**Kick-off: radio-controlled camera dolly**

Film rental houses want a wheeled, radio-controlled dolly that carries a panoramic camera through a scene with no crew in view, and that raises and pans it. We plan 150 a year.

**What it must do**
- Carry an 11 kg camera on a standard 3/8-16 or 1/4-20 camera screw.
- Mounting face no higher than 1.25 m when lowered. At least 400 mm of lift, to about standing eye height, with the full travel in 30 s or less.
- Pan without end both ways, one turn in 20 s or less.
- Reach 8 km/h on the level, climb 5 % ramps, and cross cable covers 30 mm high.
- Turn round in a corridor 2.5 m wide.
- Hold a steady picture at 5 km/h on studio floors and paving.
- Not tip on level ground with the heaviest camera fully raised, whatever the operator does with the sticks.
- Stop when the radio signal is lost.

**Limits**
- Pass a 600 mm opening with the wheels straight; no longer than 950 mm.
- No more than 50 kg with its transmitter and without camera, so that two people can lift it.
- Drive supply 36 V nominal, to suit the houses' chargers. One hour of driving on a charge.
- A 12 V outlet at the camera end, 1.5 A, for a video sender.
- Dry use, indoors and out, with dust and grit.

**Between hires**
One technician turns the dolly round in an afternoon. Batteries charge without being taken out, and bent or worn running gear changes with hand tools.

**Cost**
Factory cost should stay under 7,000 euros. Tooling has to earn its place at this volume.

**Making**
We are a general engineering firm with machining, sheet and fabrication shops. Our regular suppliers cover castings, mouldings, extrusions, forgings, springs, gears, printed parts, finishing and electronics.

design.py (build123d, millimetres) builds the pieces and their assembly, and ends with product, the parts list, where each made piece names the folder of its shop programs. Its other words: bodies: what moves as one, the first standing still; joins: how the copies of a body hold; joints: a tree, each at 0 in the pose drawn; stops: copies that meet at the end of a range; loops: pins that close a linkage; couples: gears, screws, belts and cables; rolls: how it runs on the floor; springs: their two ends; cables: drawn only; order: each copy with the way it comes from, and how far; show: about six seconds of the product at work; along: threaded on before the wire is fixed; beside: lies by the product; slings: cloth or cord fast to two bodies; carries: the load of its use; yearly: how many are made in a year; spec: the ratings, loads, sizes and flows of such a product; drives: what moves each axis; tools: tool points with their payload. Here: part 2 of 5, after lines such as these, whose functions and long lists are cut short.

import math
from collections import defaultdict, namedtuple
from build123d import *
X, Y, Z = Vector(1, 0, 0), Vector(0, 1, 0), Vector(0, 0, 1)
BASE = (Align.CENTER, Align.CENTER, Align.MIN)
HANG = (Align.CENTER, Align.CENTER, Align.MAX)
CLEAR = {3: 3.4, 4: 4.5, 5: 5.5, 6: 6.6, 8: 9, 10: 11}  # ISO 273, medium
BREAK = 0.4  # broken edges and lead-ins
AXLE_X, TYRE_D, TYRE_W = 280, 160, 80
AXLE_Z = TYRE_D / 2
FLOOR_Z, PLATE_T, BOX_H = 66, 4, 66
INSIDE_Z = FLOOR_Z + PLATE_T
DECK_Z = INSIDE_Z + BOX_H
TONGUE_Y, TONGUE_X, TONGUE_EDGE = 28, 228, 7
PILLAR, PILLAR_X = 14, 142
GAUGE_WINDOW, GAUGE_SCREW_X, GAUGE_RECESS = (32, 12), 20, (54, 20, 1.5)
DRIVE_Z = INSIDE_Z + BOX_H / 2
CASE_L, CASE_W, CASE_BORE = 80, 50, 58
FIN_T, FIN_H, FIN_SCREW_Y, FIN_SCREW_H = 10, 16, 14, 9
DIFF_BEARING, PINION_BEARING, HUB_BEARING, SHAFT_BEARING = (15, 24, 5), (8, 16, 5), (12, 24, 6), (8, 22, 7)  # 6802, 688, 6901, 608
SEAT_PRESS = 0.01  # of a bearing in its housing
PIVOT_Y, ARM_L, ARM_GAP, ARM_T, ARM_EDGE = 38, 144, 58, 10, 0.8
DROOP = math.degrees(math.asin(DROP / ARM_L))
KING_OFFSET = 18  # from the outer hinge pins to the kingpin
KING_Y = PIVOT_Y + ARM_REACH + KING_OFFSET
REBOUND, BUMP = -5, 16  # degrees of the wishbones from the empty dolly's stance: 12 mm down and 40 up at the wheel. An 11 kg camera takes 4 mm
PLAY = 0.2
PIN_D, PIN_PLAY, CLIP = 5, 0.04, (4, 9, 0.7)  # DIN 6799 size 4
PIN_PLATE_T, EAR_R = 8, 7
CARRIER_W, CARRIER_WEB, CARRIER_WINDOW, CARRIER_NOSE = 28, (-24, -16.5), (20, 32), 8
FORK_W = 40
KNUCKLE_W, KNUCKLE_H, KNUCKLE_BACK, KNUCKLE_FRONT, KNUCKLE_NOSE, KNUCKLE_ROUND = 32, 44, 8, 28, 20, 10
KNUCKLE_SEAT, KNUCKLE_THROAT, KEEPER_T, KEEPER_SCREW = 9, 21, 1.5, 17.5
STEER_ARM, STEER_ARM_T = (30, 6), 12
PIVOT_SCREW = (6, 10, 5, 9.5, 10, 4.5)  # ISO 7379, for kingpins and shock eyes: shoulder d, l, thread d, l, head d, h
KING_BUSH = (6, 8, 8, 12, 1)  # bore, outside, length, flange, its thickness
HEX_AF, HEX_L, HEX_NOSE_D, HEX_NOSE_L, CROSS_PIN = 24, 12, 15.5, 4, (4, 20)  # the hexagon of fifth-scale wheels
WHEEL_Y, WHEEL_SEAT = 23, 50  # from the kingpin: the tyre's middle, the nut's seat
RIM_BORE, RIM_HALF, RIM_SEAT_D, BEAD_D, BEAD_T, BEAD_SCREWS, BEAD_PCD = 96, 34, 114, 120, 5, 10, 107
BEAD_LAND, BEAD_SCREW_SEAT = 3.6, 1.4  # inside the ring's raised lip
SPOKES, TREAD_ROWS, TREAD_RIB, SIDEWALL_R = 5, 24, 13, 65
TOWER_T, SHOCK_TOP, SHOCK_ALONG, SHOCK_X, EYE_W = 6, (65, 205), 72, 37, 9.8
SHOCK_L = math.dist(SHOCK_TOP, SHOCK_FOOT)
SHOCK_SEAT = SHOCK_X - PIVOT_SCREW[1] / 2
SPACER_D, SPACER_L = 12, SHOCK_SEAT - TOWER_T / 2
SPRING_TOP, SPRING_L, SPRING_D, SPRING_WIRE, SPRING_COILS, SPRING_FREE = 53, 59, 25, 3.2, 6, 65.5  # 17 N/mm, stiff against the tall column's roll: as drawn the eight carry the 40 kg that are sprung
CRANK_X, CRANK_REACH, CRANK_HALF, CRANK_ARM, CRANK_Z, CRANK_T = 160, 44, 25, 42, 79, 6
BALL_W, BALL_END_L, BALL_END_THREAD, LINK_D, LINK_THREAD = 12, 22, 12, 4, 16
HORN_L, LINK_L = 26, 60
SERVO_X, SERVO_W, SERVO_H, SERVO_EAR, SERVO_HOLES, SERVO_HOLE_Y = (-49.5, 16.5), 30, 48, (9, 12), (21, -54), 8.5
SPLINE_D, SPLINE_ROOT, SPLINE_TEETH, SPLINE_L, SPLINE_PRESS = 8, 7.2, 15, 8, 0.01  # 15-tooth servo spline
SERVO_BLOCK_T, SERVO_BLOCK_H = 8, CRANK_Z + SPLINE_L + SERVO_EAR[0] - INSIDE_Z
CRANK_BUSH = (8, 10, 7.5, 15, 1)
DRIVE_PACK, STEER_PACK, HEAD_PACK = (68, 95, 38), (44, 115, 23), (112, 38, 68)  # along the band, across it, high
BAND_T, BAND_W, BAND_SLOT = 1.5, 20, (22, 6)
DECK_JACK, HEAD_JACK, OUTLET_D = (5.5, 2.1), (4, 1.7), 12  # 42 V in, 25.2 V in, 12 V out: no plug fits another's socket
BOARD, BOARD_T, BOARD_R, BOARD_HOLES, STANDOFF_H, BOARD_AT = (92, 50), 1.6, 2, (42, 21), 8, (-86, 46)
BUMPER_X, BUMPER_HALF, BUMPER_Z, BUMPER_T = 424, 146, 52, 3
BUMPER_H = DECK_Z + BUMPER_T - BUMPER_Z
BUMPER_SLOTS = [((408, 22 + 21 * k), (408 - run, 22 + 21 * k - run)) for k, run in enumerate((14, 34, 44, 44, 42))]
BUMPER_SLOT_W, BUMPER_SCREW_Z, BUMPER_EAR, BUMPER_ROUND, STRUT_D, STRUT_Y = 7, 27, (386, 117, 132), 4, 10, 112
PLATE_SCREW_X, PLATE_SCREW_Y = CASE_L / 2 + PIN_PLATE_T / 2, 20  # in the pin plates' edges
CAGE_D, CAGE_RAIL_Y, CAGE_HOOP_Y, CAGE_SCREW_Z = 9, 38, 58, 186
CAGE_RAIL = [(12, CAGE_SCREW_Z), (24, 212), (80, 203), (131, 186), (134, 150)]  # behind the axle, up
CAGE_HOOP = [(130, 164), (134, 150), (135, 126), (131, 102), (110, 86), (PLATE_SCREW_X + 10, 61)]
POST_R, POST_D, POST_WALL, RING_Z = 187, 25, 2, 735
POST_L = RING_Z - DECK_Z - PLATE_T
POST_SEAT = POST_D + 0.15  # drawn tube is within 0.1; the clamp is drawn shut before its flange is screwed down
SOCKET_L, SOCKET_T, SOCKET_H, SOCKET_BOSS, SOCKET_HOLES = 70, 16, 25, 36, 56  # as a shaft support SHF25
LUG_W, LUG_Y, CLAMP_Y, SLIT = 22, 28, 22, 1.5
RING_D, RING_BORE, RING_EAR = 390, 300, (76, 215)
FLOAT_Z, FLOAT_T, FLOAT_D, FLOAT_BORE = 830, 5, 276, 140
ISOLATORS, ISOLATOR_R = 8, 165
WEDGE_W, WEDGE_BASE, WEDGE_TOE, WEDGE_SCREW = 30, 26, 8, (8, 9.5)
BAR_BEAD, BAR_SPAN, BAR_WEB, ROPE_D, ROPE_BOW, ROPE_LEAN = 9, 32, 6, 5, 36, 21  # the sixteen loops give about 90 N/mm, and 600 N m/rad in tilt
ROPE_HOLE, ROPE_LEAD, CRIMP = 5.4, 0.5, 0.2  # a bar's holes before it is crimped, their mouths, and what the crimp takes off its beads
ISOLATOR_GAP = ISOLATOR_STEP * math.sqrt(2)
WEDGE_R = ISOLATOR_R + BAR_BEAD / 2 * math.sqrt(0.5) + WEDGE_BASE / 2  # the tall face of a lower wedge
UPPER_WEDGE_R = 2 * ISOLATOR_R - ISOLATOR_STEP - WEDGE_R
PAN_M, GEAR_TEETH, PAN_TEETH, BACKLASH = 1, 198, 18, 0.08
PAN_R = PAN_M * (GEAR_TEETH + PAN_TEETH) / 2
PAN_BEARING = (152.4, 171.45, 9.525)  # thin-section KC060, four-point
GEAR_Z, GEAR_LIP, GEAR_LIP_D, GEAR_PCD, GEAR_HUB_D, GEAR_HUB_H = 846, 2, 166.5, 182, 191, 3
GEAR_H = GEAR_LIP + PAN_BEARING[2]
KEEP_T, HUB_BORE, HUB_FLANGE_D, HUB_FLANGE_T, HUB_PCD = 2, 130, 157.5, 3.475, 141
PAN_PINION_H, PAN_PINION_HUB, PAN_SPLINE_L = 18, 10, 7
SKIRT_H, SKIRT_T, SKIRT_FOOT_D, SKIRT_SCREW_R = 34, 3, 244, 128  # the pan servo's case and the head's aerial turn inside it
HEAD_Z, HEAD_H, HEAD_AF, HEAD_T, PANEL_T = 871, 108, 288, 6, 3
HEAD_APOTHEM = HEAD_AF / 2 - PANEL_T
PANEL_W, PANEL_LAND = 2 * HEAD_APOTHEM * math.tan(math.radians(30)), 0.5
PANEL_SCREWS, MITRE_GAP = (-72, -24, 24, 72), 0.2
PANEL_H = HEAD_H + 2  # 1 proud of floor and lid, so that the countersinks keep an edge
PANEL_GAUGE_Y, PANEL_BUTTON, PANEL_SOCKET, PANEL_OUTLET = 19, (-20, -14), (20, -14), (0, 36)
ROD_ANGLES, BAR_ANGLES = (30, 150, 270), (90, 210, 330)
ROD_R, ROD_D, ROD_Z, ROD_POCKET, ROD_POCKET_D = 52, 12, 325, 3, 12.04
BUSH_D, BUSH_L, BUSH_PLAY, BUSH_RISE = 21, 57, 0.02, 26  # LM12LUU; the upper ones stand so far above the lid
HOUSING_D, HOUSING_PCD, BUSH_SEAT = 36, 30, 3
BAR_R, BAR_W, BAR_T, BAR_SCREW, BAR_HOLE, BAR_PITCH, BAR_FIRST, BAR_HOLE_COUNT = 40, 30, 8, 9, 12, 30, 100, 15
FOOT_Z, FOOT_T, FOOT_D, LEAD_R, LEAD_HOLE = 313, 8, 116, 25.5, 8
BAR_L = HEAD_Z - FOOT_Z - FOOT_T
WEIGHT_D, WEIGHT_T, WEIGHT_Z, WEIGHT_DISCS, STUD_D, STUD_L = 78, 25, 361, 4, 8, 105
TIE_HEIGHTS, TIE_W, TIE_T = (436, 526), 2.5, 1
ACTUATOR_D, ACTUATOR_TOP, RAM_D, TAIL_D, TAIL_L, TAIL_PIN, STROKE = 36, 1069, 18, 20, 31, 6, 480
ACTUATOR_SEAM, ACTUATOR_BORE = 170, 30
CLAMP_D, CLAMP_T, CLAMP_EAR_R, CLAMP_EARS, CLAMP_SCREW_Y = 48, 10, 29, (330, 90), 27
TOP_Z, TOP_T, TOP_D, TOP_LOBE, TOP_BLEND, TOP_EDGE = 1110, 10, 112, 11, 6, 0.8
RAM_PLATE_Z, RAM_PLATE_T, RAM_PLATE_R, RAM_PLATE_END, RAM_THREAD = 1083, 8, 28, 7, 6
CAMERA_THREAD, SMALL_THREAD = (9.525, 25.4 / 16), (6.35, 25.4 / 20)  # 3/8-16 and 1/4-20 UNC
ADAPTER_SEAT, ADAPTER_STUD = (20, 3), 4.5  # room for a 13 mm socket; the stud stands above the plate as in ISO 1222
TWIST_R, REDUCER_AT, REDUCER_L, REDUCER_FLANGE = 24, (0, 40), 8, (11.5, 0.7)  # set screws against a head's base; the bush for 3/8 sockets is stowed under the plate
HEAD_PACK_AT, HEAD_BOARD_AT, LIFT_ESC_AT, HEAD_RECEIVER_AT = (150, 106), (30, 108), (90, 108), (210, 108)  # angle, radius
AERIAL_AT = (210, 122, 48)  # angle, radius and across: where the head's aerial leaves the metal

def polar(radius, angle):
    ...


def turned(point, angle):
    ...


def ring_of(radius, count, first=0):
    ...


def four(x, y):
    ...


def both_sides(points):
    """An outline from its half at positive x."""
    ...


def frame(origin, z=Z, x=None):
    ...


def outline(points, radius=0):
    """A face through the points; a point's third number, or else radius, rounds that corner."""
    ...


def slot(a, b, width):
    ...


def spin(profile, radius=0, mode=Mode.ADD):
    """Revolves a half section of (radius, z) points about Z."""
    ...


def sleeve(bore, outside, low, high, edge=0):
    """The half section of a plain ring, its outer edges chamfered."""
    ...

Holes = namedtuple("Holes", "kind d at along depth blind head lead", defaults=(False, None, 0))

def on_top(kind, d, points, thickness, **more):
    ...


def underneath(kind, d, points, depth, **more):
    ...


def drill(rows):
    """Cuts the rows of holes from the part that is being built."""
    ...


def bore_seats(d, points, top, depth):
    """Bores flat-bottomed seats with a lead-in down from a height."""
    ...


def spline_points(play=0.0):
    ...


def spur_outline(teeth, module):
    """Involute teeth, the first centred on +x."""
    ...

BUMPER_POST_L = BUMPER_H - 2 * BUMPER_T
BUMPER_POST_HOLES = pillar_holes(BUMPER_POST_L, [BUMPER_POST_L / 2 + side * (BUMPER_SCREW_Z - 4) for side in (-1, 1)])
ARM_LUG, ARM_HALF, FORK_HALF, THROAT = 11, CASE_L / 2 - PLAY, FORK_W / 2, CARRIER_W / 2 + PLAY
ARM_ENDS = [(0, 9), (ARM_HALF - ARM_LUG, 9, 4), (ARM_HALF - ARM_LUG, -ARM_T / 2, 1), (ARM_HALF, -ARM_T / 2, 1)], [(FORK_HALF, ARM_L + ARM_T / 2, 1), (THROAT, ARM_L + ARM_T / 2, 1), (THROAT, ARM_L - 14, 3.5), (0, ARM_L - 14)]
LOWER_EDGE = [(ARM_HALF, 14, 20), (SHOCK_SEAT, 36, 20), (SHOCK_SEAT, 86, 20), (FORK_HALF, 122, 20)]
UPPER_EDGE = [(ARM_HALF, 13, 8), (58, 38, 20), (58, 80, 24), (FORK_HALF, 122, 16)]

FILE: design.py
LOWER_WINDOWS = [[(4, 16), (31, 16), (25, 38), (25, 56)], [(-31, 16), (-4, 16), (-25, 56), (-25, 38)], [(0, 23), (21, 63), (-21, 63)], both_sides([(25, 81), (12, 123)])]
UPPER_WINDOWS = [*[[(side * x, y) for x, y in ((22, 16), (34.5, 16), (52, 40), (52, 78), (42, 88), (22, 88))] for side in (1, -1)], both_sides([(16, 16), (16, 88)]), both_sides([(32, 95), (9, 123)])]
WINDOW_R = 3.5
ARM_HOLES = [Holes("ream", PIN_D, [(FORK_HALF, ARM_L, 0)], -X, FORK_W), *[Holes("ream", PIN_D, [(side * ARM_HALF, 0, 0)], -side * X, ARM_LUG + 1) for side in (1, -1)]]
LOWER_HOLES = ARM_HOLES + [Holes("tap", 5, [(side * SHOCK_SEAT, SHOCK_ALONG, 0)], -side * X, 11.5, True) for side in (1, -1)]


def make_wishbone(edge, windows, holes):
    with BuildPart() as arm:
        with BuildSketch():
            add(outline(both_sides(ARM_ENDS[0][1:] + edge + ARM_ENDS[1][:-1])))
            add([outline(window, WINDOW_R) for window in windows], mode=Mode.SUBTRACT)
        extrude(amount=ARM_T / 2, both=True)
        chamfer(arm.edges().group_by(Axis.Z)[0] + arm.edges().group_by(Axis.Z)[-1], ARM_EDGE)
        drill(holes)
    return arm.part


def make_lower_wishbone():
    return make_wishbone(LOWER_EDGE, LOWER_WINDOWS, LOWER_HOLES)


def make_upper_wishbone():
    return make_wishbone(UPPER_EDGE, UPPER_WINDOWS, ARM_HOLES)


CLIP_GROOVE, PIN_END = 0.8, 1.7
PIN_FLOAT = 1  # end play of an inner pin between its clips: both pin plates keep their rolled thickness
INNER_PIN_GRIP, OUTER_PIN_GRIP = CASE_L + 2 * PIN_PLATE_T + PIN_FLOAT, FORK_W + PLAY


def pin_half(grip):
    """From the middle of a hinge pin to its end."""
    r, a = (PIN_D - PIN_PLAY) / 2, grip / 2
    return [(r, a), (CLIP[0] / 2, a), (CLIP[0] / 2, a + CLIP_GROOVE), (r, a + CLIP_GROOVE), (r, a + CLIP_GROOVE + PIN_END - BREAK), (r - BREAK, a + CLIP_GROOVE + PIN_END), (0, a + CLIP_GROOVE + PIN_END)]


def make_hinge_pin(grip):
    with BuildPart() as pin:
        spin([(r, -z) for r, z in pin_half(grip)[::-1]] + pin_half(grip))
    return pin.part


def make_inner_pin():
    return make_hinge_pin(INNER_PIN_GRIP)


def make_outer_pin():
    return make_hinge_pin(OUTER_PIN_GRIP)


# The hub carrier lies on its side: x out from the kingpin, y up, z along the hinge pins.
LUG_LOW, LUG_HIGH = KNUCKLE_H / 2 + KING_BUSH[4] + 0.1, KNUCKLE_H / 2 + PIVOT_SCREW[1] - 0.15
CARRIER_HOLES = [Holes("ream", PIN_D, [(-KING_OFFSET, side * ARM_GAP / 2, CARRIER_W / 2) for side in (1, -1)], -Z, CARRIER_W), Holes("ream", KING_BUSH[1], [(0, LUG_HIGH, 0)], -Y, 2 * LUG_HIGH)]


def make_hub_carrier():
    back, front = CARRIER_WEB
    half = [(front, LUG_LOW, 3.5), (CARRIER_NOSE, LUG_LOW, 1), (CARRIER_NOSE, LUG_HIGH, 2), (-9, LUG_HIGH, 4), (-13, ARM_GAP / 2 + 6, 4), (back, ARM_GAP / 2 + 6, 6)]
    with BuildPart() as carrier:
        extrude(outline(half + [(x, -y, r) for x, y, r in half[::-1]]), CARRIER_W / 2, both=True)
        with BuildSketch(Plane.YZ.offset(back)):
            RectangleRounded(*CARRIER_WINDOW[::-1], 8)
        extrude(amount=front - back, mode=Mode.SUBTRACT)
        drill(CARRIER_HOLES)
    return carrier.part


# The knuckle: y out along the axle, z along the kingpin, its steering arm toward -x.
KNUCKLE_BODY = both_sides([(KNUCKLE_W / 2, -KNUCKLE_BACK, 2), (KNUCKLE_W / 2, KNUCKLE_FRONT)])
# The arm's back meets the hub carrier at 28 degrees: the lock stop
KNUCKLE_ARM = [(0, 8), (-KNUCKLE_W / 2, 8), (-KNUCKLE_W / 2, 4.5, 3.2), (-STEER_ARM[0] + 2, 4.5, 8), (-STEER_ARM[0] - 7, -STEER_ARM[1] + 3, 6), (-STEER_ARM[0] - 7, -STEER_ARM[1] - 7, 6.5), (-STEER_ARM[0] + 4, -STEER_ARM[1] - 7, 5),
               (-STEER_ARM[0] + 7.5, -KNUCKLE_BACK, 3.2), (0, -KNUCKLE_BACK)]
HUB_SEAT_D = HUB_BEARING[1] - SEAT_PRESS
KNUCKLE_HOLES = [*[Holes("tap", 5, [(0, 0, side * KNUCKLE_H / 2)], -side * Z, KNUCKLE_H / 2) for side in (1, -1)],
                 Holes("tap", 4, [(-STEER_ARM[0], -STEER_ARM[1], STEER_ARM_T / 2)], -Z, STEER_ARM_T),
                 Holes("tap", 3, [(0, KNUCKLE_FRONT, side * KEEPER_SCREW) for side in (1, -1)], -Y, 8, True)]


def make_knuckle():
    face = Plane.XZ.offset(-KNUCKLE_FRONT)
    with BuildPart() as knuckle:
        extrude(outline(KNUCKLE_BODY), KNUCKLE_H / 2, both=True)
        extrude(outline(KNUCKLE_ARM), STEER_ARM_T / 2, both=True)
        with BuildSketch(face):
            Rectangle(KNUCKLE_W + 2, KNUCKLE_H + 2)
            RectangleRounded(KNUCKLE_W, KNUCKLE_H, KNUCKLE_ROUND, mode=Mode.SUBTRACT)
        extrude(amount=KNUCKLE_NOSE, mode=Mode.SUBTRACT)
        drill([Holes(kind, d, [(0, KNUCKLE_FRONT, 0)], -Y, KNUCKLE_FRONT - end) for kind, d, end in (("ream", HUB_SEAT_D, KNUCKLE_SEAT), ("drill", KNUCKLE_THROAT + 1, -KNUCKLE_BACK))])
        drill(KNUCKLE_HOLES)
    return knuckle.part


KEEPER_POINTS = [(0, KEEPER_SCREW), (0, -KEEPER_SCREW)]


def make_bearing_keeper():
    with BuildPart() as keeper:
        with BuildSketch():
            RectangleRounded(KNUCKLE_W, KNUCKLE_H, KNUCKLE_ROUND)
            Circle(KNUCKLE_THROAT / 2, mode=Mode.SUBTRACT)
        extrude(amount=KEEPER_T)
        drill([on_top("drill", CLEAR[3], KEEPER_POINTS, KEEPER_T)])
    return keeper.part


HEX_BORE = HUB_BEARING[0] + 0.02
HEX_HOLES = [Holes("ream", CROSS_PIN[0], [(0, HEX_AF / 2, HEX_NOSE_L + HEX_L / 2)], -Y, HEX_AF)]


def make_wheel_hexagon():
    with BuildPart() as hub:
        with BuildSketch(Plane.XY.offset(HEX_NOSE_L)) as hexagon:
            RegularPolygon(HEX_AF / 2 - 0.05, 6, major_radius=False)
            fillet(hexagon.vertices(), 1)
        extrude(amount=HEX_L)
        Cylinder(HEX_NOSE_D / 2, HEX_NOSE_L, align=BASE)
        Cylinder(HEX_BORE / 2, HEX_NOSE_L + HEX_L, align=BASE, mode=Mode.SUBTRACT)
        drill(HEX_HOLES)
    return hub.part


# The shock tower stands across the car: x to the side, y up from the floor of the room.
TOWER_POINTS = [(side * FIN_SCREW_Y, DECK_Z + FIN_SCREW_H) for side in (-1, 1)]
TOWER_HOLES = [Holes("drill", d, [(side * x, y, TOWER_T / 2) for x, y in points for side in (-1, 1)], -Z, TOWER_T)
               for d, points in ((CLEAR[5], [TOWER_POINTS[1], SHOCK_TOP]), (CLEAR[4], [(SHOCK_TOP[0] - 9, SHOCK_TOP[1] - 7), (CAGE_RAIL_Y, CAGE_SCREW_Z), (CAGE_RAIL_Y + 2, 172), (CAGE_RAIL_Y - 2, 159)]))]


def make_shock_tower():
    y, z = SHOCK_TOP
    with BuildPart() as tower:
        with BuildSketch():
            add(outline(both_sides([(TONGUE_Y, DECK_Z, 2), (44, 154, 10), (50, 178, 16), (y + 10, z - 1, 6), (y, z + 10, 6), (32, 193, 16)])))
            add(outline(both_sides([(20, 156), (29, 172), (24, 183)]), 5), mode=Mode.SUBTRACT)
        extrude(amount=TOWER_T / 2, both=True)
        drill(TOWER_HOLES)
    return tower.part


SPACER_HOLES = [underneath("tap", 5, [(0, 0)], SPACER_L)]


def make_shock_spacer():
    with BuildPart() as spacer:
        spin(sleeve(0, SPACER_D, 0, SPACER_L, BREAK))
        drill(SPACER_HOLES)
    return spacer.part


def shock_length(angle):
    """Between the eyes, with the wishbone raised by so many degrees."""
    y, z = polar(SHOCK_ALONG, angle - DROOP)
    return math.dist(SHOCK_TOP, (PIVOT_Y + y, DRIVE_Z - ARM_GAP / 2 + z))


SHOCK_IN, SHOCK_OUT = SHOCK_L - shock_length(BUMP), shock_length(REBOUND) - SHOCK_L
SHOCK_BODY_END, PISTON_AT, PISTON_T, SHOCK_THREAD = 88, 70, 4, (108, 120)


def shock_eye(z):
    with Locations((0, 0, z)):
        Cylinder(5.5, EYE_W, rotation=(0, 90, 0))
        Cylinder(PIVOT_SCREW[0] / 2 + 0.03, EYE_W, rotation=(0, 90, 0), mode=Mode.SUBTRACT)


def make_shock_body():
    top, low = PISTON_AT - SHOCK_IN, PISTON_AT + PISTON_T + SHOCK_OUT
    with BuildPart() as body:
        spin([(0, -4), (3.8, -4), (3.8, -20), (8.5, -25), (8.5, 5 - SPRING_TOP), (13, 5 - SPRING_TOP), (13, -SPRING_TOP), (8.5, -SPRING_TOP), (8.5, 4 - SHOCK_BODY_END), (6, -SHOCK_BODY_END),
              (2.53, -SHOCK_BODY_END), (2.53, -low), (6.5, -low), (6.5, -top), (0, -top)])
        with BuildSketch(Plane.XY.offset(-25)):
            RegularPolygon(10, 6, major_radius=False)
        extrude(amount=-12)
        shock_eye(0)
    return body.part


def make_shock_rod():
    with BuildPart() as rod:
        spin([(0, -PISTON_AT), (6.45, -PISTON_AT), (6.45, -PISTON_AT - PISTON_T), (2.5, -PISTON_AT - PISTON_T), (2.5, -SHOCK_THREAD[1]), (0, -SHOCK_THREAD[1])])
    return rod.part


def make_shock_foot():
    """The spring's seat and the lower eye, screwed onto the rod."""
    seat, (start, end) = SPRING_TOP + SPRING_L, SHOCK_THREAD
    with BuildPart() as foot:
        spin([(0, -end), (2.5, -end), (2.5, -start), (9, -start), (9, -seat), (12.5, -seat), (12.5, -seat - 2), (3.8, -seat - 6), (3.8, 4 - SHOCK_L), (0, 4 - SHOCK_L)])
        shock_eye(-SHOCK_L)
    return foot.part


def make_shock_spring():
    with BuildPart() as spring:
        spin(sleeve(SPRING_D - 2 * SPRING_WIRE, SPRING_D, 0, SPRING_L))
    return spring.part


# ---------------------------------------------------------------- wheels, about their middle plane, z outward
def make_rim():
    r, seat, floor = RIM_BORE / 2, WHEEL_SEAT - WHEEL_Y, KNUCKLE_FRONT + HEX_NOSE_L + HEX_L - WHEEL_Y
    with BuildPart() as rim:
        spin([(r, -RIM_HALF), (RIM_SEAT_D / 2, -RIM_HALF), (RIM_SEAT_D / 2, 8 - RIM_HALF), (r + 2.5, 12 - RIM_HALF), (r + 2.5, RIM_HALF - 12), (RIM_SEAT_D / 2, RIM_HALF - 8), (RIM_SEAT_D / 2, RIM_HALF), (r, RIM_HALF),
              (r, 30), (28, 22, 30), (15, 22, 3), (13, seat), (5.1, seat), (5.1, 10), (17, 10), (17, 17), (29, 17, 30), (r, 24)])
        with BuildSketch():
            with PolarLocations(0, SPOKES, start_angle=4):
                add(outline([(27, -6, 5), (42, -19, 3), (47, 0, 40), (42, 19, 3), (27, 6, 5)]))
        extrude(amount=RIM_HALF, mode=Mode.SUBTRACT)
        with BuildSketch():
            RegularPolygon(HEX_AF / 2 + 0.03, 6, major_radius=False)
        extrude(amount=floor, mode=Mode.SUBTRACT)
        with PolarLocations(BEAD_PCD / 2, BEAD_SCREWS):
            with Locations((0, 0, RIM_HALF - 3), (0, 0, 3 - RIM_HALF)):
                Cylinder(1.25, 6, mode=Mode.SUBTRACT)
    return rim.part


def make_bead_ring():
    with BuildPart() as ring:
        spin([(RIM_BORE / 2, 0), (BEAD_D / 2, 0), (BEAD_D / 2, BEAD_T, 1.5), (BEAD_D / 2 - 3, BEAD_T, 1), (BEAD_D / 2 - 3.8, BEAD_LAND), (RIM_BORE / 2, BEAD_LAND, 1)])
        with PolarLocations(BEAD_PCD / 2, BEAD_SCREWS):
            with Locations((0, 0, BEAD_T)):
                CounterBoreHole(1.35, 2.5, BEAD_T - BEAD_SCREW_SEAT)
    return ring.part


def make_bead_screws():
    with BuildPart() as screws:
        with PolarLocations(BEAD_PCD / 2, BEAD_SCREWS):
            with Locations((0, 0, BEAD_SCREW_SEAT)):
                Cylinder(2.25, BEAD_LAND - BEAD_SCREW_SEAT, align=BASE)
                Cylinder(1.25, 7, align=HANG)
    return screws.part


TYRE_ROOM = [(RIM_SEAT_D / 2, RIM_HALF - 4), (64, RIM_HALF + 1, 4), (TYRE_D / 2 - 7, RIM_HALF, 8), (TYRE_D / 2 - 5, 0, 200)]


def make_tyre():
    r, half = TYRE_D / 2, TYRE_W / 2
    outside = [(RIM_SEAT_D / 2, RIM_HALF), (BEAD_D / 2 + 0.2, RIM_HALF), (BEAD_D / 2 + 0.2, half - 2), (66, half + 0.5, 14), (r - 1.5, half - 2, 11)]
    section = outside + [(r + 0.2, 0, 200)] + [(p[0], -p[1], *p[2:]) for p in outside[::-1] + TYRE_ROOM[:-1]] + TYRE_ROOM[::-1]
    groove = [(1, 2), (11, 15), (9, 27), (15, half + 1), (17.5, half + 1), (11.5, 27), (13.5, 14), (3.5, 1)]
    with BuildPart() as tyre:
        spin(section)
        for side in (1, -1):
            spin(sleeve(TYRE_D - 5, TYRE_D + 2, side * TREAD_RIB - 0.75, side * TREAD_RIB + 0.75), mode=Mode.SUBTRACT)
            spin(sleeve(2 * SIDEWALL_R - 1, 2 * SIDEWALL_R + 1, side * (half + 1) - 2, side * (half + 1) + 2), mode=Mode.SUBTRACT)
            cutter = Solid.extrude(Plane.YZ.offset(r - 4) * outline([(t - 9, side * z) for t, z in groove]), X * 6)
            with PolarLocations(0, TREAD_ROWS, start_angle=side * 90 / TREAD_ROWS):
                add(cutter, mode=Mode.SUBTRACT)
    return tyre.part


def make_tyre_foam():
    with BuildPart() as foam:
        spin(TYRE_ROOM + [(p[0], -p[1], *p[2:]) for p in TYRE_ROOM[-2::-1]])
    return foam.part


# ---------------------------------------------------------------- steering
CRANK_BALLS = [(CRANK_REACH, CRANK_HALF), (CRANK_REACH, -CRANK_HALF), (0, CRANK_ARM)]
CRANK_HOLES = [on_top("tap", 4, CRANK_BALLS, CRANK_T), on_top("ream", CRANK_BUSH[1], [(0, 0)], CRANK_T)]
HORN_HOLES = [on_top("tap", 4, [(HORN_L, 0)], CRANK_T)]
CRANK_POST_BASE = CRANK_Z - CRANK_BUSH[4] - INSIDE_Z
CRANK_POST_H = CRANK_POST_BASE + CRANK_BUSH[2] + PLAY
CRANK_POST = [(CRANK_BUSH[3] / 2, 0), (CRANK_BUSH[3] / 2, CRANK_POST_BASE), (CRANK_BUSH[0] / 2 - 0.02, CRANK_POST_BASE), (CRANK_BUSH[0] / 2 - 0.02, CRANK_POST_H - BREAK), (CRANK_BUSH[0] / 2 - 0.02 - BREAK, CRANK_POST_H)]
SERVO_BLOCK_HOLES = [on_top("tap", 4, [(0, -SERVO_HOLE_Y), (0, SERVO_HOLE_Y)], SERVO_BLOCK_H)]
BALL_Z = CRANK_Z + CRANK_T + BALL_W / 2
TIE_INNER = Vector(CRANK_X + CRANK_REACH - AXLE_X, CRANK_HALF, BALL_Z)
TIE_OUTER = Vector(-STEER_ARM[0], KING_Y - STEER_ARM[1], AXLE_Z - STEER_ARM_T / 2 - BALL_W / 2)
ROD_INSET = BALL_END_L - BALL_END_THREAD + 2  # from a ball's centre to the end of its rod
TIE_ROD_L, DRAG_LINK_L = round((TIE_OUTER - TIE_INNER).length - 2 * ROD_INSET), LINK_L - 2 * ROD_INSET


def make_bellcrank():
    x, y = CRANK_REACH + 6, CRANK_HALF + 6
    with BuildPart() as crank:
        with BuildSketch():
            add(outline([(-10, -8, 10), (x - 8, -y - 1, 6), (x, -y + 2, 5), (x, y, 6), (6, CRANK_ARM + 6, 8), (-7, CRANK_ARM + 6, 6)]))
            add(outline([(12, -5), (x - 10, 13 - y), (x - 10, y - 10), (8, CRANK_ARM - 8)], 4), mode=Mode.SUBTRACT)
        extrude(amount=CRANK_T)
        drill(CRANK_HOLES)
    return crank.part


def make_servo_horn():
    with BuildPart() as horn:
        with BuildSketch():
            add(outline([(-9, -9, 8), (HORN_L + 6, -5, 4), (HORN_L + 6, 5, 4), (-9, 9, 8)]))
            add(outline(spline_points(-SPLINE_PRESS)), mode=Mode.SUBTRACT)
        extrude(amount=CRANK_T)
        drill(HORN_HOLES)
    return horn.part


def make_crank_post():
    with BuildPart() as post:
        spin([(2, 0), *CRANK_POST, (2, CRANK_POST_H)])
    return post.part


def make_flanged_bush(bore, outside, length, flange, thick):
    with BuildPart() as bush:
        spin([(bore / 2, 0), (flange / 2, 0), (flange / 2, thick), (outside / 2, thick), (outside / 2, length), (bore / 2, length)])
    return bush.part


def make_servo_block():
    with BuildPart() as block:
        Box(SERVO_BLOCK_T, SERVO_W, SERVO_BLOCK_H, align=BASE)
        drill(SERVO_BLOCK_HOLES)
    return block.part


def make_link_rod(length):
    with BuildPart() as rod:
        Cylinder(LINK_D / 2, length)
    return rod.part


def make_tie_rod():
    return make_link_rod(TIE_ROD_L)


def make_drag_link():
    return make_link_rod(DRAG_LINK_L)


def make_ball_end():
    """Its ball's centre is the origin, the shank points along +x."""
    with BuildPart() as end:
        Cylinder(6.5, 4.4)
        with Locations(frame((5, 0, 0), X)):
            Cone(2.2, 3.5, 5, align=BASE)
        with Locations(frame((10, 0, 0), X)):
            Cylinder(3.5, BALL_END_L - 10, align=BASE)
        Sphere(4.53, mode=Mode.SUBTRACT)
        drill([Holes("drill", LINK_D, [(BALL_END_L, 0, 0)], -X, BALL_END_THREAD - 0.5)])
    return end.part


def make_ball():
    with BuildPart() as ball:
        Sphere(4.5)
        Cylinder(2.9, BALL_W)
        Cylinder(2.05, BALL_W, mode=Mode.SUBTRACT)
    return ball.part


def make_servo_case():
    """The output's axis is z; the case lies under z = 0."""
    (back, front), middle = SERVO_X, sum(SERVO_X) / 2
    with BuildPart() as case:
        with BuildSketch():
            with Locations((middle, 0)):
                RectangleRounded(front - back, SERVO_W, 2)
        extrude(amount=-SERVO_H)
        with BuildSketch(Plane.XY.offset(-SERVO_EAR[0])):
            with Locations((middle, 0)):
                RectangleRounded(SERVO_HOLES[0] - SERVO_HOLES[1] + 9, SERVO_W - 2, 2)
            with Locations(*[(x, y) for x in SERVO_HOLES for y in (-SERVO_HOLE_Y, SERVO_HOLE_Y)]):
                Circle(CLEAR[4] / 2, mode=Mode.SUBTRACT)
        extrude(amount=SERVO_EAR[0] - SERVO_EAR[1])
        spin([(0, 0), (4.03, 0), (4.03, -4.9), (12.2, -4.9), (12.2, -10.1), (0, -10.1)], mode=Mode.SUBTRACT)
    return case.part


def make_servo_output():
    with BuildPart() as output:
        spin([(0, 0.5), (4, 0.5), (4, -5), (12, -5), (12, -10), (0, -10)])  # with the last gear
        extrude(Plane.XY.offset(0.5) * outline(spline_points()), SPLINE_L - 0.5)
        drill([Holes("drill", 4, [(0, 0, SPLINE_L)], -Z, 10)])
    return output.part

# ---------------------------------------------------------------- bumpers
BUMPER_POST_AT = (BUMPER_X - PILLAR / 2, BUMPER_HALF - PILLAR / 2)
BUMPER_PLATE_POINTS = [(x, side * y) for x, y in (BUMPER_POST_AT, (BUMPER_POST_AT[0], STRUT_Y), (AXLE_X + PLATE_SCREW_X, PLATE_SCREW_Y)) for side in (-1, 1)]
BUMPER_FACE_POINTS = four(BUMPER_POST_AT[1], BUMPER_SCREW_Z - 4)
BUMPER_FACE_HOLES = [on_top("sink", 4, BUMPER_FACE_POINTS, BUMPER_T)]


def make_bumper_plate():
    back = AXLE_X + PLATE_SCREW_X - TONGUE_EDGE
    half = [(back, TONGUE_Y, 2), (back + 19, TONGUE_Y, 6), (BUMPER_EAR[0], BUMPER_EAR[1], 1), (BUMPER_EAR[0], BUMPER_EAR[2], 1), (BUMPER_X - PILLAR, BUMPER_HALF, 10), (BUMPER_X, BUMPER_HALF, BUMPER_ROUND)]
    with BuildPart() as plate:
        with BuildSketch():
            add(outline(half + [(x, -y, r) for x, y, r in half[::-1]]))
            add([slot((a[0], side * a[1]), (b[0], side * b[1]), BUMPER_SLOT_W) for a, b in BUMPER_SLOTS for side in (-1, 1)], mode=Mode.SUBTRACT)
        extrude(amount=BUMPER_T)
        drill([on_top("drill", CLEAR[4], BUMPER_PLATE_POINTS, BUMPER_T)])
    return plate.part


def make_bumper_face():
    with BuildPart() as face:
        with BuildSketch():
            RectangleRounded(2 * BUMPER_HALF, BUMPER_H, 3)
        extrude(amount=BUMPER_T)
        drill(BUMPER_FACE_HOLES)
    return face.part


def make_bumper_post():
    with BuildPart() as post:
        Box(PILLAR, PILLAR, BUMPER_POST_L, align=BASE)
        fillet(post.edges().filter_by(Axis.Z), BUMPER_ROUND)
        drill(BUMPER_POST_HOLES)
    return post.part


STRUT_HOLES = BUMPER_POST_HOLES[:2]


def make_bumper_strut():
    with BuildPart() as strut:
        Cylinder(STRUT_D / 2, BUMPER_POST_L, align=BASE)
        drill(STRUT_HOLES)
    return strut.part


def tube(points, d, bend=12):
    """A round bar along a polyline with rounded corners."""
    with BuildLine() as path:
        FilletPolyline(*points, radius=bend) if len(points) > 2 else Line(*points)
    return Solid.sweep(Face(Wire.make_circle(d / 2, Plane(points[0], z_dir=Vector(points[1]) - Vector(points[0])))), path.wire())


CAGE_FOOT_T, CAGE_BOSS_L, CAGE_PILOT = 10, 18, 3.3


def make_rear_cage():
    """x back from the rear axle, z from the floor of the room."""
    with BuildPart() as cage:
        with BuildSketch(Plane.XY.offset(FLOOR_Z)):
            with Locations((PLATE_SCREW_X + 6, 0)):
                RectangleRounded(24, 2 * TONGUE_Y + 6, 4)
        extrude(amount=-CAGE_FOOT_T)
        for side in (1, -1):
            add(tube([(x, side * CAGE_RAIL_Y, z) for x, z in CAGE_RAIL], CAGE_D))
            add(tube([(x, side * CAGE_HOOP_Y, z) for x, z in CAGE_HOOP[:-1]] + [(CAGE_HOOP[-1][0], side * PLATE_SCREW_Y, CAGE_HOOP[-1][1])], CAGE_D))
            with Locations(frame((TOWER_T / 2, side * CAGE_RAIL_Y, CAGE_SCREW_Z), X)):
                Cylinder(6, CAGE_BOSS_L, align=BASE)
        for (x, z), half, d in [((34, 210.4), CAGE_RAIL_Y, 7), (CAGE_RAIL[2], CAGE_RAIL_Y, 7), ((122, 189), CAGE_RAIL_Y, 7), (CAGE_HOOP[1], CAGE_HOOP_Y, 8), (CAGE_HOOP[2], CAGE_HOOP_Y, 7), ((118, 92), CAGE_HOOP_Y, 7)]:
            with Locations((x, 0, z)):
                Cylinder(d / 2, 2 * half, rotation=(90, 0, 0))
        drill([Holes("drill", CAGE_PILOT, [(TOWER_T / 2, side * CAGE_RAIL_Y, CAGE_SCREW_Z) for side in (1, -1)], X, 15),
               Holes("drill", CLEAR[4], [(PLATE_SCREW_X, side * PLATE_SCREW_Y, FLOOR_Z) for side in (1, -1)], -Z, CAGE_FOOT_T)])
    return cage.part


# ---------------------------------------------------------------- tower and isolators
def make_post():
    with BuildPart() as post:
        spin(sleeve(POST_D - 2 * POST_WALL, POST_D, 0, POST_L))
    return post.part


SOCKET_OUTLINE = both_sides([(12, -20, 8), (SOCKET_L / 2, -11, 3), (SOCKET_L / 2, 10, 3), (LUG_W / 2, 16, 3.2), (LUG_W / 2, LUG_Y, 1.5)])


def clamp_holes(y, z, half):
    """Clearance on one side of a slit, thread on the other."""
    return [Holes("tap", 4, [(half, y, z)], -X, 2 * half), Holes("drill", CLEAR[4], [(half, y, z)], -X, half)]


SOCKET_ROWS = [on_top("tap", 5, [(-SOCKET_HOLES / 2, 0), (SOCKET_HOLES / 2, 0)], SOCKET_T), *clamp_holes(CLAMP_Y, SOCKET_T / 2, LUG_W / 2)]


def make_socket():
    with BuildPart() as socket:
        extrude(outline(SOCKET_OUTLINE), SOCKET_T)
        Cylinder(SOCKET_BOSS / 2, SOCKET_H, align=BASE)
        Cylinder(POST_SEAT / 2, SOCKET_H, align=BASE, mode=Mode.SUBTRACT)
        chamfer(socket.edges().group_by(Axis.Z)[-1], BREAK)
        Box(SLIT, LUG_Y, SOCKET_H, align=(Align.CENTER, Align.MIN, Align.MIN), mode=Mode.SUBTRACT)
        drill(SOCKET_ROWS)
    return socket.part


ISOLATOR_ANGLES = [360 * k / ISOLATORS for k in range(ISOLATORS)]


def wedge_points(radius):
    return [turned((radius, side * WEDGE_SCREW[1]), angle) for angle in ISOLATOR_ANGLES for side in (-1, 1)]


RING_SOCKET_POINTS = [turned((POST_R, side * SOCKET_HOLES / 2), angle) for angle in (0, 90, 180, 270) for side in (-1, 1)]
SKIRT_POINTS = ring_of(SKIRT_SCREW_R, 4, 22.5)
RING_HOLES = [underneath("sink", 4, wedge_points(WEDGE_R - WEDGE_SCREW[0]), PLATE_T), on_top("drill", CLEAR[5], RING_SOCKET_POINTS, PLATE_T)]
FLOAT_HOLES = [on_top("sink", 4, wedge_points(UPPER_WEDGE_R + WEDGE_SCREW[0]), FLOAT_T), on_top("drill", CLEAR[4], ring_of(GEAR_PCD / 2, 6, 30), FLOAT_T), on_top("tap", 4, SKIRT_POINTS, FLOAT_T)]


def make_ring():
    with BuildPart() as ring:
        with BuildSketch():
            Circle(RING_D / 2)
            with PolarLocations(POST_R, 4):
                RectangleRounded(2 * (RING_EAR[1] - POST_R), RING_EAR[0], 10)
            Circle(RING_BORE / 2, mode=Mode.SUBTRACT)
        extrude(amount=PLATE_T)
        drill(RING_HOLES)
    return ring.part


def make_floating_plate():
    with BuildPart() as plate:
        spin(sleeve(FLOAT_BORE, FLOAT_D, 0, FLOAT_T))
        drill(FLOAT_HOLES)
    return plate.part


# The wedge: its tall face lies on x = 0, its slope rises toward it at 45 degrees.
WEDGE_OUTLINE = [(0, 0), (0, WEDGE_TOE + WEDGE_BASE - 1), (-1, WEDGE_TOE + WEDGE_BASE - 1), (-WEDGE_BASE, WEDGE_TOE), (-WEDGE_BASE, 0)]
WEDGE_FACE, WEDGE_WAY, WEDGE_GRIP = Vector(-WEDGE_BASE / 2, 0, WEDGE_TOE + WEDGE_BASE / 2), Vector(-1, 0, 1).normalized(), 10
WEDGE_RUN = WEDGE_BASE / 2 * math.sqrt(2) + 5  # along the screw, from the slope to outside the tall face
WEDGE_HOLES = [underneath("tap", 4, [(-WEDGE_SCREW[0], side * WEDGE_SCREW[1]) for side in (-1, 1)], 9.5, blind=True),
               Holes("counter", 5, [WEDGE_FACE - WEDGE_WAY * WEDGE_RUN], WEDGE_WAY, WEDGE_RUN, head=(10, WEDGE_RUN - WEDGE_GRIP))]


def make_wedge():
    with BuildPart() as wedge:
        extrude(Plane.XZ * outline(WEDGE_OUTLINE), WEDGE_W / 2, both=True)
        drill(WEDGE_HOLES)
    return wedge.part


# The rope bar: the ropes run along z, its back lies toward -y.
def rope_bar_holes(hole):
    return [*[Holes("drill", hole, [(x, 0, side * WEDGE_W / 2) for x in (-BAR_SPAN / 2, BAR_SPAN / 2)], -side * Z, WEDGE_W / 2, lead=ROPE_LEAD) for side in (1, -1)], Holes("tap", 5, [(0, -BAR_BEAD / 2, 0)], Y, BAR_WEB)]


def make_rope_bar(hole=ROPE_D, stock=0):
    """As crimped on its ropes; the blank has wider holes, and stock on its beads."""
    end, r = (BAR_SPAN + BAR_BEAD) / 2 + stock, BAR_BEAD / 2
    with BuildPart() as bar:
        extrude(outline(both_sides([(end, -r, r - 0.1), (end, r + stock, r - 0.1), (BAR_SPAN / 2 - 3, r + stock, 3), (BAR_SPAN / 2 - 7, BAR_WEB - r, 4)])), WEDGE_W / 2, both=True)
        drill(rope_bar_holes(hole))
    return bar.part


def make_rope():
    """One loop: straight along z through both bars, at y = +-gap / 2, and bowed out toward +x between them."""
    y, z = ISOLATOR_GAP / 2, WEDGE_W / 2 + 0.5
    with BuildPart() as rope:
        for side in (1, -1):
            with BuildLine() as bow:
                Spline((0, y, side * z), (0.45 * ROPE_LEAN, 0.78 * y, side * (ROPE_BOW - 6)), (ROPE_LEAN, 0, side * ROPE_BOW), (0.45 * ROPE_LEAN, -0.78 * y, side * (ROPE_BOW - 6)), (0, -y, side * z), tangents=[side * Z, -side * Z])
            with BuildSketch(Plane.XY.offset(side * z)):
                with Locations((0, y)):
                    Circle(ROPE_D / 2)
            sweep(path=bow.wire())
        with Locations((0, y, 0), (0, -y, 0)):
            Cylinder(ROPE_D / 2, 2 * z)
    return rope.part


# ---------------------------------------------------------------- pan
GEAR_HOLES = [on_top("tap", 4, ring_of(GEAR_PCD / 2, 12), GEAR_H)]
GEAR_INSIDE = [(PAN_BEARING[1] / 2 + BREAK, GEAR_H), (PAN_BEARING[1] / 2, GEAR_H - BREAK), (PAN_BEARING[1] / 2, GEAR_LIP), (GEAR_LIP_D / 2, GEAR_LIP), (GEAR_LIP_D / 2, 0)]
HUB_H = PAN_BEARING[2] + HUB_FLANGE_T
HUB_HOLES = [on_top("tap", 4, ring_of(HUB_PCD / 2, 12), HUB_H)]
HUB_OUTSIDE = [(PAN_BEARING[0] / 2 - BREAK, 0), (PAN_BEARING[0] / 2, BREAK), (PAN_BEARING[0] / 2, PAN_BEARING[2]), (HUB_FLANGE_D / 2, PAN_BEARING[2]), (HUB_FLANGE_D / 2, HUB_H)]


def make_pan_gear():
    with BuildPart() as gear:
        extrude(Plane.XY.offset(GEAR_HUB_H) * spur_outline(GEAR_TEETH, PAN_M), GEAR_H - GEAR_HUB_H)
        Cylinder(GEAR_HUB_D / 2, GEAR_HUB_H, align=BASE)
        spin([(0, 0), (0, GEAR_H)] + GEAR_INSIDE, mode=Mode.SUBTRACT)
        drill(GEAR_HOLES)
    return gear.part


def make_pan_pinion():
    with BuildPart() as pinion:
        extrude(spur_outline(PAN_TEETH, PAN_M), PAN_PINION_H)
        extrude(outline(spline_points(-SPLINE_PRESS)), PAN_PINION_H, mode=Mode.SUBTRACT)
        Cylinder(PAN_PINION_HUB / 2, PAN_PINION_H - PAN_SPLINE_L, align=BASE, mode=Mode.SUBTRACT)
    return pinion.part


def make_pan_hub():
    with BuildPart() as hub:
        spin([(HUB_BORE / 2, 0), *HUB_OUTSIDE, (HUB_BORE / 2, HUB_H)])
        drill(HUB_HOLES)
    return hub.part


def make_keeper_ring(bore, outside, holes):
    with BuildPart() as ring:
        spin(sleeve(bore, outside, 0, KEEP_T))
        drill([on_top("drill", CLEAR[4], holes, KEEP_T)])
    return ring.part


def make_outer_keeper():
    return make_keeper_ring(GEAR_LIP_D, GEAR_HUB_D + 1, ring_of(GEAR_PCD / 2, 6))


def make_inner_keeper():
    return make_keeper_ring(HUB_BORE, HUB_FLANGE_D, ring_of(HUB_PCD / 2, 6, 30))


def make_gear_skirt():
    """Keeps fingers and grit out of the pan gear; of plastic, as the head's aerial runs inside it."""
    r, foot = FLOAT_D / 2, SKIRT_FOOT_D / 2
    with BuildPart() as skirt:
        spin([(foot, 0), (r, 0), (r, SKIRT_H), (r - SKIRT_T, SKIRT_H), (r - SKIRT_T, SKIRT_T), (foot, SKIRT_T)])
        drill([on_top("drill", CLEAR[4], SKIRT_POINTS, SKIRT_T)])
    return skirt.part


# ---------------------------------------------------------------- head and column
def spot(angle, radius, across=0, out=0):
    """A point of the head's floor: so far out at an angle, and so far anticlockwise from there."""
    return turned((radius + out, across), angle)


PANEL_ANGLES = [30 + 60 * k for k in range(6)]
PAN_SERVO_ANGLE = BAR_ANGLES[2]
ROD_POINTS = [polar(ROD_R, a) for a in ROD_ANGLES]
BUSH_POINTS = [spot(a, ROD_R, y, x) for a in ROD_ANGLES for x, y in ring_of(HOUSING_PCD / 2, 4, 45)]
BAR_POINTS = [spot(a, BAR_R - BAR_T / 2, side * BAR_SCREW) for a in BAR_ANGLES for side in (-1, 1)]
PAN_SERVO_POINTS = [spot(PAN_SERVO_ANGLE, PAN_R, x, y) for x in SERVO_HOLES for y in (-SERVO_HOLE_Y, SERVO_HOLE_Y)]
HEAD_BAND_POINTS = [spot(*HEAD_PACK_AT, side * (HEAD_PACK[0] + BAND_SLOT[1]) / 2) for side in (-1, 1)]
HEAD_BOARD_POINTS = [spot(*HEAD_BOARD_AT, x, y) for x, y in four(*BOARD_HOLES)]
CLAMP_POINTS = [polar(CLAMP_EAR_R, a) for a in CLAMP_EARS]
LEAD_POINT, AERIAL_POINT = polar(LEAD_R, BAR_ANGLES[1]), spot(*AERIAL_AT)
EDGE_HOLES = [Holes("tap", 3, [(*spot(a, HEAD_APOTHEM, s), HEAD_T / 2) for s in PANEL_SCREWS], Vector(*polar(-1, a)), 6.5, True) for a in PANEL_ANGLES]
HEAD_FLOOR_HOLES = [on_top("drill", ACTUATOR_D + 1, [(0, 0)], HEAD_T), on_top("drill", ROD_D + 1.5, ROD_POINTS, HEAD_T), on_top("drill", LEAD_HOLE, [LEAD_POINT, AERIAL_POINT], HEAD_T),
                    on_top("drill", CLEAR[4], ring_of(HUB_PCD / 2, 6), HEAD_T), on_top("tap", 4, PAN_SERVO_POINTS, HEAD_T), on_top("sink", 4, BAR_POINTS, HEAD_T),
                    underneath("sink", 3, HEAD_BOARD_POINTS + BUSH_POINTS, HEAD_T), *EDGE_HOLES]
LID_HOLES = [on_top("drill", ACTUATOR_D + 1, [(0, 0)], HEAD_T), underneath("drill", BUSH_D + 0.5, ROD_POINTS, HEAD_T, lead=BREAK), on_top("sink", 3, BUSH_POINTS, HEAD_T), on_top("tap", 5, CLAMP_POINTS, HEAD_T), *EDGE_HOLES]
BUSH_BORE = BUSH_D + BUSH_PLAY


def make_head_floor():
    with BuildPart() as floor:
        with BuildSketch():
            RegularPolygon(HEAD_APOTHEM, 6, major_radius=False)
            with Locations(spot(PAN_SERVO_ANGLE, PAN_R, sum(SERVO_X) / 2)):
                RectangleRounded(SERVO_W + 1, SERVO_X[1] - SERVO_X[0] + 1, 2, rotation=PAN_SERVO_ANGLE, mode=Mode.SUBTRACT)
            with Locations(*HEAD_BAND_POINTS):  # for the pack's band
                RectangleRounded(*BAND_SLOT, 1, rotation=HEAD_PACK_AT[0], mode=Mode.SUBTRACT)
        extrude(amount=HEAD_T)
        bore_seats(BUSH_BORE, ROD_POINTS, HEAD_T, BUSH_SEAT)
        drill(HEAD_FLOOR_HOLES)
    return floor.part


def make_lid():
    with BuildPart() as lid:
        with BuildSketch():
            RegularPolygon(HEAD_APOTHEM, 6, major_radius=False)
        extrude(amount=HEAD_T)
        drill(LID_HOLES)
    return lid.part


# Panels: x along the side, y up from their middle, z outward.
PANEL_ROWS = [[(x, side * (HEAD_H - HEAD_T) / 2) for x in PANEL_SCREWS] for side in (-1, 1)]
PANEL_HALF = PANEL_W / 2 + (PANEL_T - PANEL_LAND) * math.tan(math.radians(30)) - MITRE_GAP
PANEL_HOLES = [on_top("sink", 3, PANEL_ROWS[0] + PANEL_ROWS[1], PANEL_T)]
PANEL_GAUGE_POINTS = [(side * GAUGE_SCREW_X, PANEL_GAUGE_Y) for side in (-1, 1)]
CONTROL_HOLES = [on_top("drill", 16.2, [PANEL_BUTTON], PANEL_T), on_top("drill", 8.2, [PANEL_SOCKET], PANEL_T), on_top("drill", CLEAR[3], PANEL_GAUGE_POINTS, PANEL_T)]


def make_panel():
    with BuildPart() as panel:
        extrude(Plane.XZ * outline(both_sides([(PANEL_W / 2 - MITRE_GAP, 0), (PANEL_HALF, PANEL_T - PANEL_LAND), (PANEL_HALF, PANEL_T)])), PANEL_H / 2, both=True)  # mitred
        drill(PANEL_HOLES)
    return panel.part


def make_control_panel():
    with BuildPart() as panel:
        add(make_panel())
        with BuildSketch():
            with Locations((0, PANEL_GAUGE_Y)):
                RectangleRounded(*GAUGE_WINDOW, 1)
        extrude(amount=PANEL_T, mode=Mode.SUBTRACT)
        drill(CONTROL_HOLES)
    return panel.part


OUTLET_HOLES = [on_top("drill", OUTLET_D + 0.2, [PANEL_OUTLET], PANEL_T)]


def make_outlet_panel():
    with BuildPart() as panel:
        add(make_panel())
        drill(OUTLET_HOLES)
    return panel.part


# The column bar: x across it, y outward from its middle, z up from the foot plate.
WEIGHT_RISE = WEIGHT_Z - FOOT_Z - FOOT_T
BAR_HOLES = [Holes("drill", BAR_HOLE, [(0, BAR_T / 2, BAR_FIRST + BAR_PITCH * k) for k in range(BAR_HOLE_COUNT)], -Y, BAR_T), Holes("tap", STUD_D, [(0, BAR_T / 2, WEIGHT_RISE)], -Y, BAR_T),
             underneath("tap", 4, [(-BAR_SCREW, 0), (BAR_SCREW, 0)], 12, blind=True), on_top("tap", 4, [(-BAR_SCREW, 0), (BAR_SCREW, 0)], BAR_L, depth=12, blind=True)]


def make_column_bar():
    with BuildPart() as bar:
        Box(BAR_W, BAR_T, BAR_L, align=BASE)
        drill(BAR_HOLES)
    return bar.part


FOOT_HOLES = [on_top("drill", CLEAR[4], BAR_POINTS, FOOT_T), on_top("drill", TAIL_D + 0.5, [(0, 0)], FOOT_T), on_top("drill", LEAD_HOLE, [LEAD_POINT], FOOT_T)]


def make_foot_plate():
    with BuildPart() as plate:
        with BuildSketch():
            Circle(FOOT_D / 2)
            with PolarLocations(BAR_R + 3 + FOOT_D / 2, 3, start_angle=BAR_ANGLES[0]):
                Rectangle(FOOT_D, FOOT_D, mode=Mode.SUBTRACT)
        extrude(amount=FOOT_T)
        drill(FOOT_HOLES)
    return plate.part


WEIGHT_EDGE, WEIGHT_HOLES = 0.8, [underneath("tap", STUD_D, [(0, 0)], WEIGHT_T)]


def make_weight():
    """Each disc screws onto the stud and locks the one before it, so that any number may be taken off to trim the column."""
    with BuildPart() as disc:
        spin(sleeve(0, WEIGHT_D, 0, WEIGHT_T, WEIGHT_EDGE))
        drill(WEIGHT_HOLES)
    return disc.part


ROD_L, ROD_LEAD = TOP_Z + ROD_POCKET - ROD_Z, 0.5
ROD_HOLES = [on_top("tap", 6, [(0, 0)], ROD_L, depth=16, blind=True)]


def make_guide_rod():
    with BuildPart() as rod:
        spin(sleeve(0, ROD_D, 0, ROD_L, ROD_LEAD))
        drill(ROD_HOLES)
    return rod.part


def make_ball_bush():
    with BuildPart() as bush:
        spin(sleeve(ROD_D + 0.04, BUSH_D, 0, BUSH_L, 0.5))
    return bush.part


HOUSING_L = HEAD_H - 2 * HEAD_T
HOUSING_HOLES = [underneath("tap", 3, ring_of(HOUSING_PCD / 2, 4, 45), 8, blind=True), on_top("tap", 3, ring_of(HOUSING_PCD / 2, 4, 45), HOUSING_L, depth=8, blind=True)]


def make_bush_housing():
    """One bore lines up both bushes of a rod; the housing ties the lid to the floor."""
    r = BUSH_BORE / 2
    with BuildPart() as housing:
        spin([(r + BREAK, 0), *sleeve(0, HOUSING_D, 0, HOUSING_L, BREAK)[1:-1], (r + BREAK, HOUSING_L), (r, HOUSING_L - BREAK), (r, BREAK)])
        drill(HOUSING_HOLES)
    return housing.part


RAM_POINTS, TWIST_POINTS = [polar(RAM_PLATE_R, a) for a in ROD_ANGLES], [polar(TWIST_R, a) for a in BAR_ANGLES]
ADAPTER_Z = TOP_T - ADAPTER_SEAT[1]
TOP_HOLES = [on_top("sink", 6, ROD_POINTS, TOP_T), on_top("sink", 4, RAM_POINTS, TOP_T), on_top("tap", 4, TWIST_POINTS, TOP_T), on_top("tap", CAMERA_THREAD[0], [REDUCER_AT], TOP_T), on_top("tap", CAMERA_THREAD[0], [(0, 0)], ADAPTER_Z)]
RAM_PLATE_HOLES = [on_top("tap", 4, RAM_POINTS, RAM_PLATE_T), on_top("drill", CLEAR[RAM_THREAD], [(0, 0)], RAM_PLATE_T)]


def top_outline():
    with BuildSketch() as lobed:
        Circle(TOP_D / 2)
        with Locations(*ROD_POINTS):
            Circle(TOP_LOBE)
        fillet([v for v in lobed.vertices() if abs(Vector(v).length - TOP_D / 2) < 0.01 and min(math.dist(tuple(v)[:2], p) for p in ROD_POINTS) < TOP_LOBE + 0.01], TOP_BLEND)
    return lobed.sketch


def make_top_plate():
    with BuildPart() as plate:
        extrude(top_outline(), TOP_T)
        chamfer(plate.edges().group_by(Axis.Z)[0] + plate.edges().group_by(Axis.Z)[-1], TOP_EDGE)
        drill([underneath("ream", ROD_POCKET_D, ROD_POINTS, ROD_POCKET)])
        bore_seats(ADAPTER_SEAT[0], [(0, 0)], TOP_T, ADAPTER_SEAT[1])
        drill(TOP_HOLES)
    return plate.part


def make_ram_plate():
    with BuildPart() as plate:
        extrude(outline([polar(RAM_PLATE_R + 2 * RAM_PLATE_END, a) for a in ROD_ANGLES], RAM_PLATE_END), RAM_PLATE_T)
        drill(RAM_PLATE_HOLES)
    return plate.part


# The adapter's collar seats on z = 0. It stays a reducer bush's flange under the plate's face, on which the camera bears.
COLLAR_AF, COLLAR_D, COLLAR_T, ADAPTER_L, ADAPTER_TOP = 13, 14.6, 2.2, 9.5, ADAPTER_SEAT[1] + ADAPTER_STUD
CAMERA_RELIEF, SMALL_RELIEF = (7.5, 2), (4.7, 1.1)  # diameter and width
ADAPTER_SHANK = [(CAMERA_THREAD[0] / 2 - 1, -ADAPTER_L), (CAMERA_THREAD[0] / 2, 1 - ADAPTER_L), (CAMERA_THREAD[0] / 2, 0), (COLLAR_D / 2, 0)]
ADAPTER_TIP = [(SMALL_THREAD[0] / 2 - 0.6, ADAPTER_TOP), (SMALL_THREAD[0] / 2, ADAPTER_TOP - 0.6), (SMALL_THREAD[0] / 2, COLLAR_T), (COLLAR_D / 2, COLLAR_T)]


def make_camera_adapter():
    """3/8-16 in the plate, 1/4-20 for the camera."""
    with BuildPart() as adapter:
        spin([(0, -ADAPTER_L), *ADAPTER_SHANK, *ADAPTER_TIP[::-1], (0, ADAPTER_TOP)])
        spin(sleeve(CAMERA_RELIEF[0], COLLAR_D, -CAMERA_RELIEF[1], 0), mode=Mode.SUBTRACT)
        spin(sleeve(SMALL_RELIEF[0], COLLAR_D, COLLAR_T, COLLAR_T + SMALL_RELIEF[1]), mode=Mode.SUBTRACT)
        with BuildSketch():
            Circle(COLLAR_D)
            RegularPolygon(COLLAR_AF / 2, 6, major_radius=False, mode=Mode.SUBTRACT)
        extrude(amount=COLLAR_T, mode=Mode.SUBTRACT)
    return adapter.part


def make_reducer_bush():
    """Screwed onto the adapter's stud, it takes a head with a 3/8-16 socket."""
    with BuildPart() as bush:
        spin(sleeve(SMALL_THREAD[0], CAMERA_THREAD[0], -REDUCER_L, REDUCER_FLANGE[1], 0.6))
        spin(sleeve(SMALL_THREAD[0], REDUCER_FLANGE[0], 0, REDUCER_FLANGE[1]))
        with Locations((0, 0, REDUCER_FLANGE[1])):
            Box(REDUCER_FLANGE[0], 1.2, 1.2, align=HANG, mode=Mode.SUBTRACT)
    return bush.part


def make_cable_tie():
    """Drawn closed round a column bar and the actuator's lead behind it; y points outward."""
    inside = both_sides([(1.2, LEAD_R - 2), (BAR_W / 2, BAR_R - BAR_T), (BAR_W / 2, BAR_R)])
    with BuildPart() as tie:
        with BuildSketch():
            add(outline(inside))
            offset(amount=TIE_T)
            add(outline(inside), mode=Mode.SUBTRACT)
        extrude(amount=TIE_W / 2, both=True)
        with Locations((BAR_W / 2, BAR_R - BAR_T / 2)):
            Box(3.6, 5, 4.7, align=(Align.MIN, Align.CENTER, Align.CENTER))  # its head
    return tie.part


CLAMP_LUG, CLAMP_BORE = 9, ACTUATOR_D + 0.05
CLAMP_ROWS = [on_top("drill", CLEAR[5], CLAMP_POINTS, CLAMP_T), *clamp_holes(-CLAMP_SCREW_Y - 1, CLAMP_T / 2, CLAMP_LUG)]


def clamp_outline():
    with BuildSketch() as collar:
        Circle(CLAMP_D / 2)
        add([slot((0, 0), point, 12) for point in CLAMP_POINTS])
        RectangleRounded(2 * CLAMP_LUG, CLAMP_SCREW_Y + 6, 1, align=(Align.CENTER, Align.MAX))
        fillet([v for v in collar.vertices() if abs(Vector(v).length - CLAMP_D / 2) < 0.01 and abs(v.Y) > 0.01], 2.2)
    return collar.sketch


def make_actuator_clamp():
    with BuildPart() as clamp:
        extrude(clamp_outline(), CLAMP_T)
        Cylinder(CLAMP_BORE / 2, CLAMP_T, align=BASE, mode=Mode.SUBTRACT)
        Box(SLIT, CLAMP_D, CLAMP_T, align=(Align.CENTER, Align.MAX, Align.MIN), mode=Mode.SUBTRACT)
        drill(CLAMP_ROWS)
    return clamp.part


# The actuator stands on z = 0, its tail below.
ACTUATOR_L, RAM_TOP = ACTUATOR_TOP - FOOT_Z - FOOT_T, RAM_PLATE_Z - FOOT_Z - FOOT_T
NUT_Z, NUT_H = ACTUATOR_SEAM + 30, 28


def make_actuator_body():
    r, bore, tail, top = ACTUATOR_D / 2, ACTUATOR_BORE / 2, TAIL_D / 2, NUT_Z + NUT_H + STROKE
    with BuildPart() as body:
        spin([(0, -TAIL_L), (tail, -TAIL_L, 9), (tail, 0), (r, 0), (r, ACTUATOR_SEAM - 0.5), (r - 0.5, ACTUATOR_SEAM), (r, ACTUATOR_SEAM + 0.5), (r, ACTUATOR_L - 2), (r - 2, ACTUATOR_L),
              (RAM_D / 2 + 0.05, ACTUATOR_L), (RAM_D / 2 + 0.05, top), (bore, top), (bore, NUT_Z), (5, NUT_Z), (5, top + 10), (0, top + 10)])  # with its lead screw
        with Locations((0, 0, -FOOT_T - TAIL_PIN / 2)):
            Cylinder(TAIL_PIN / 2, TAIL_D, rotation=(0, 90, 0), mode=Mode.SUBTRACT)
    return body.part
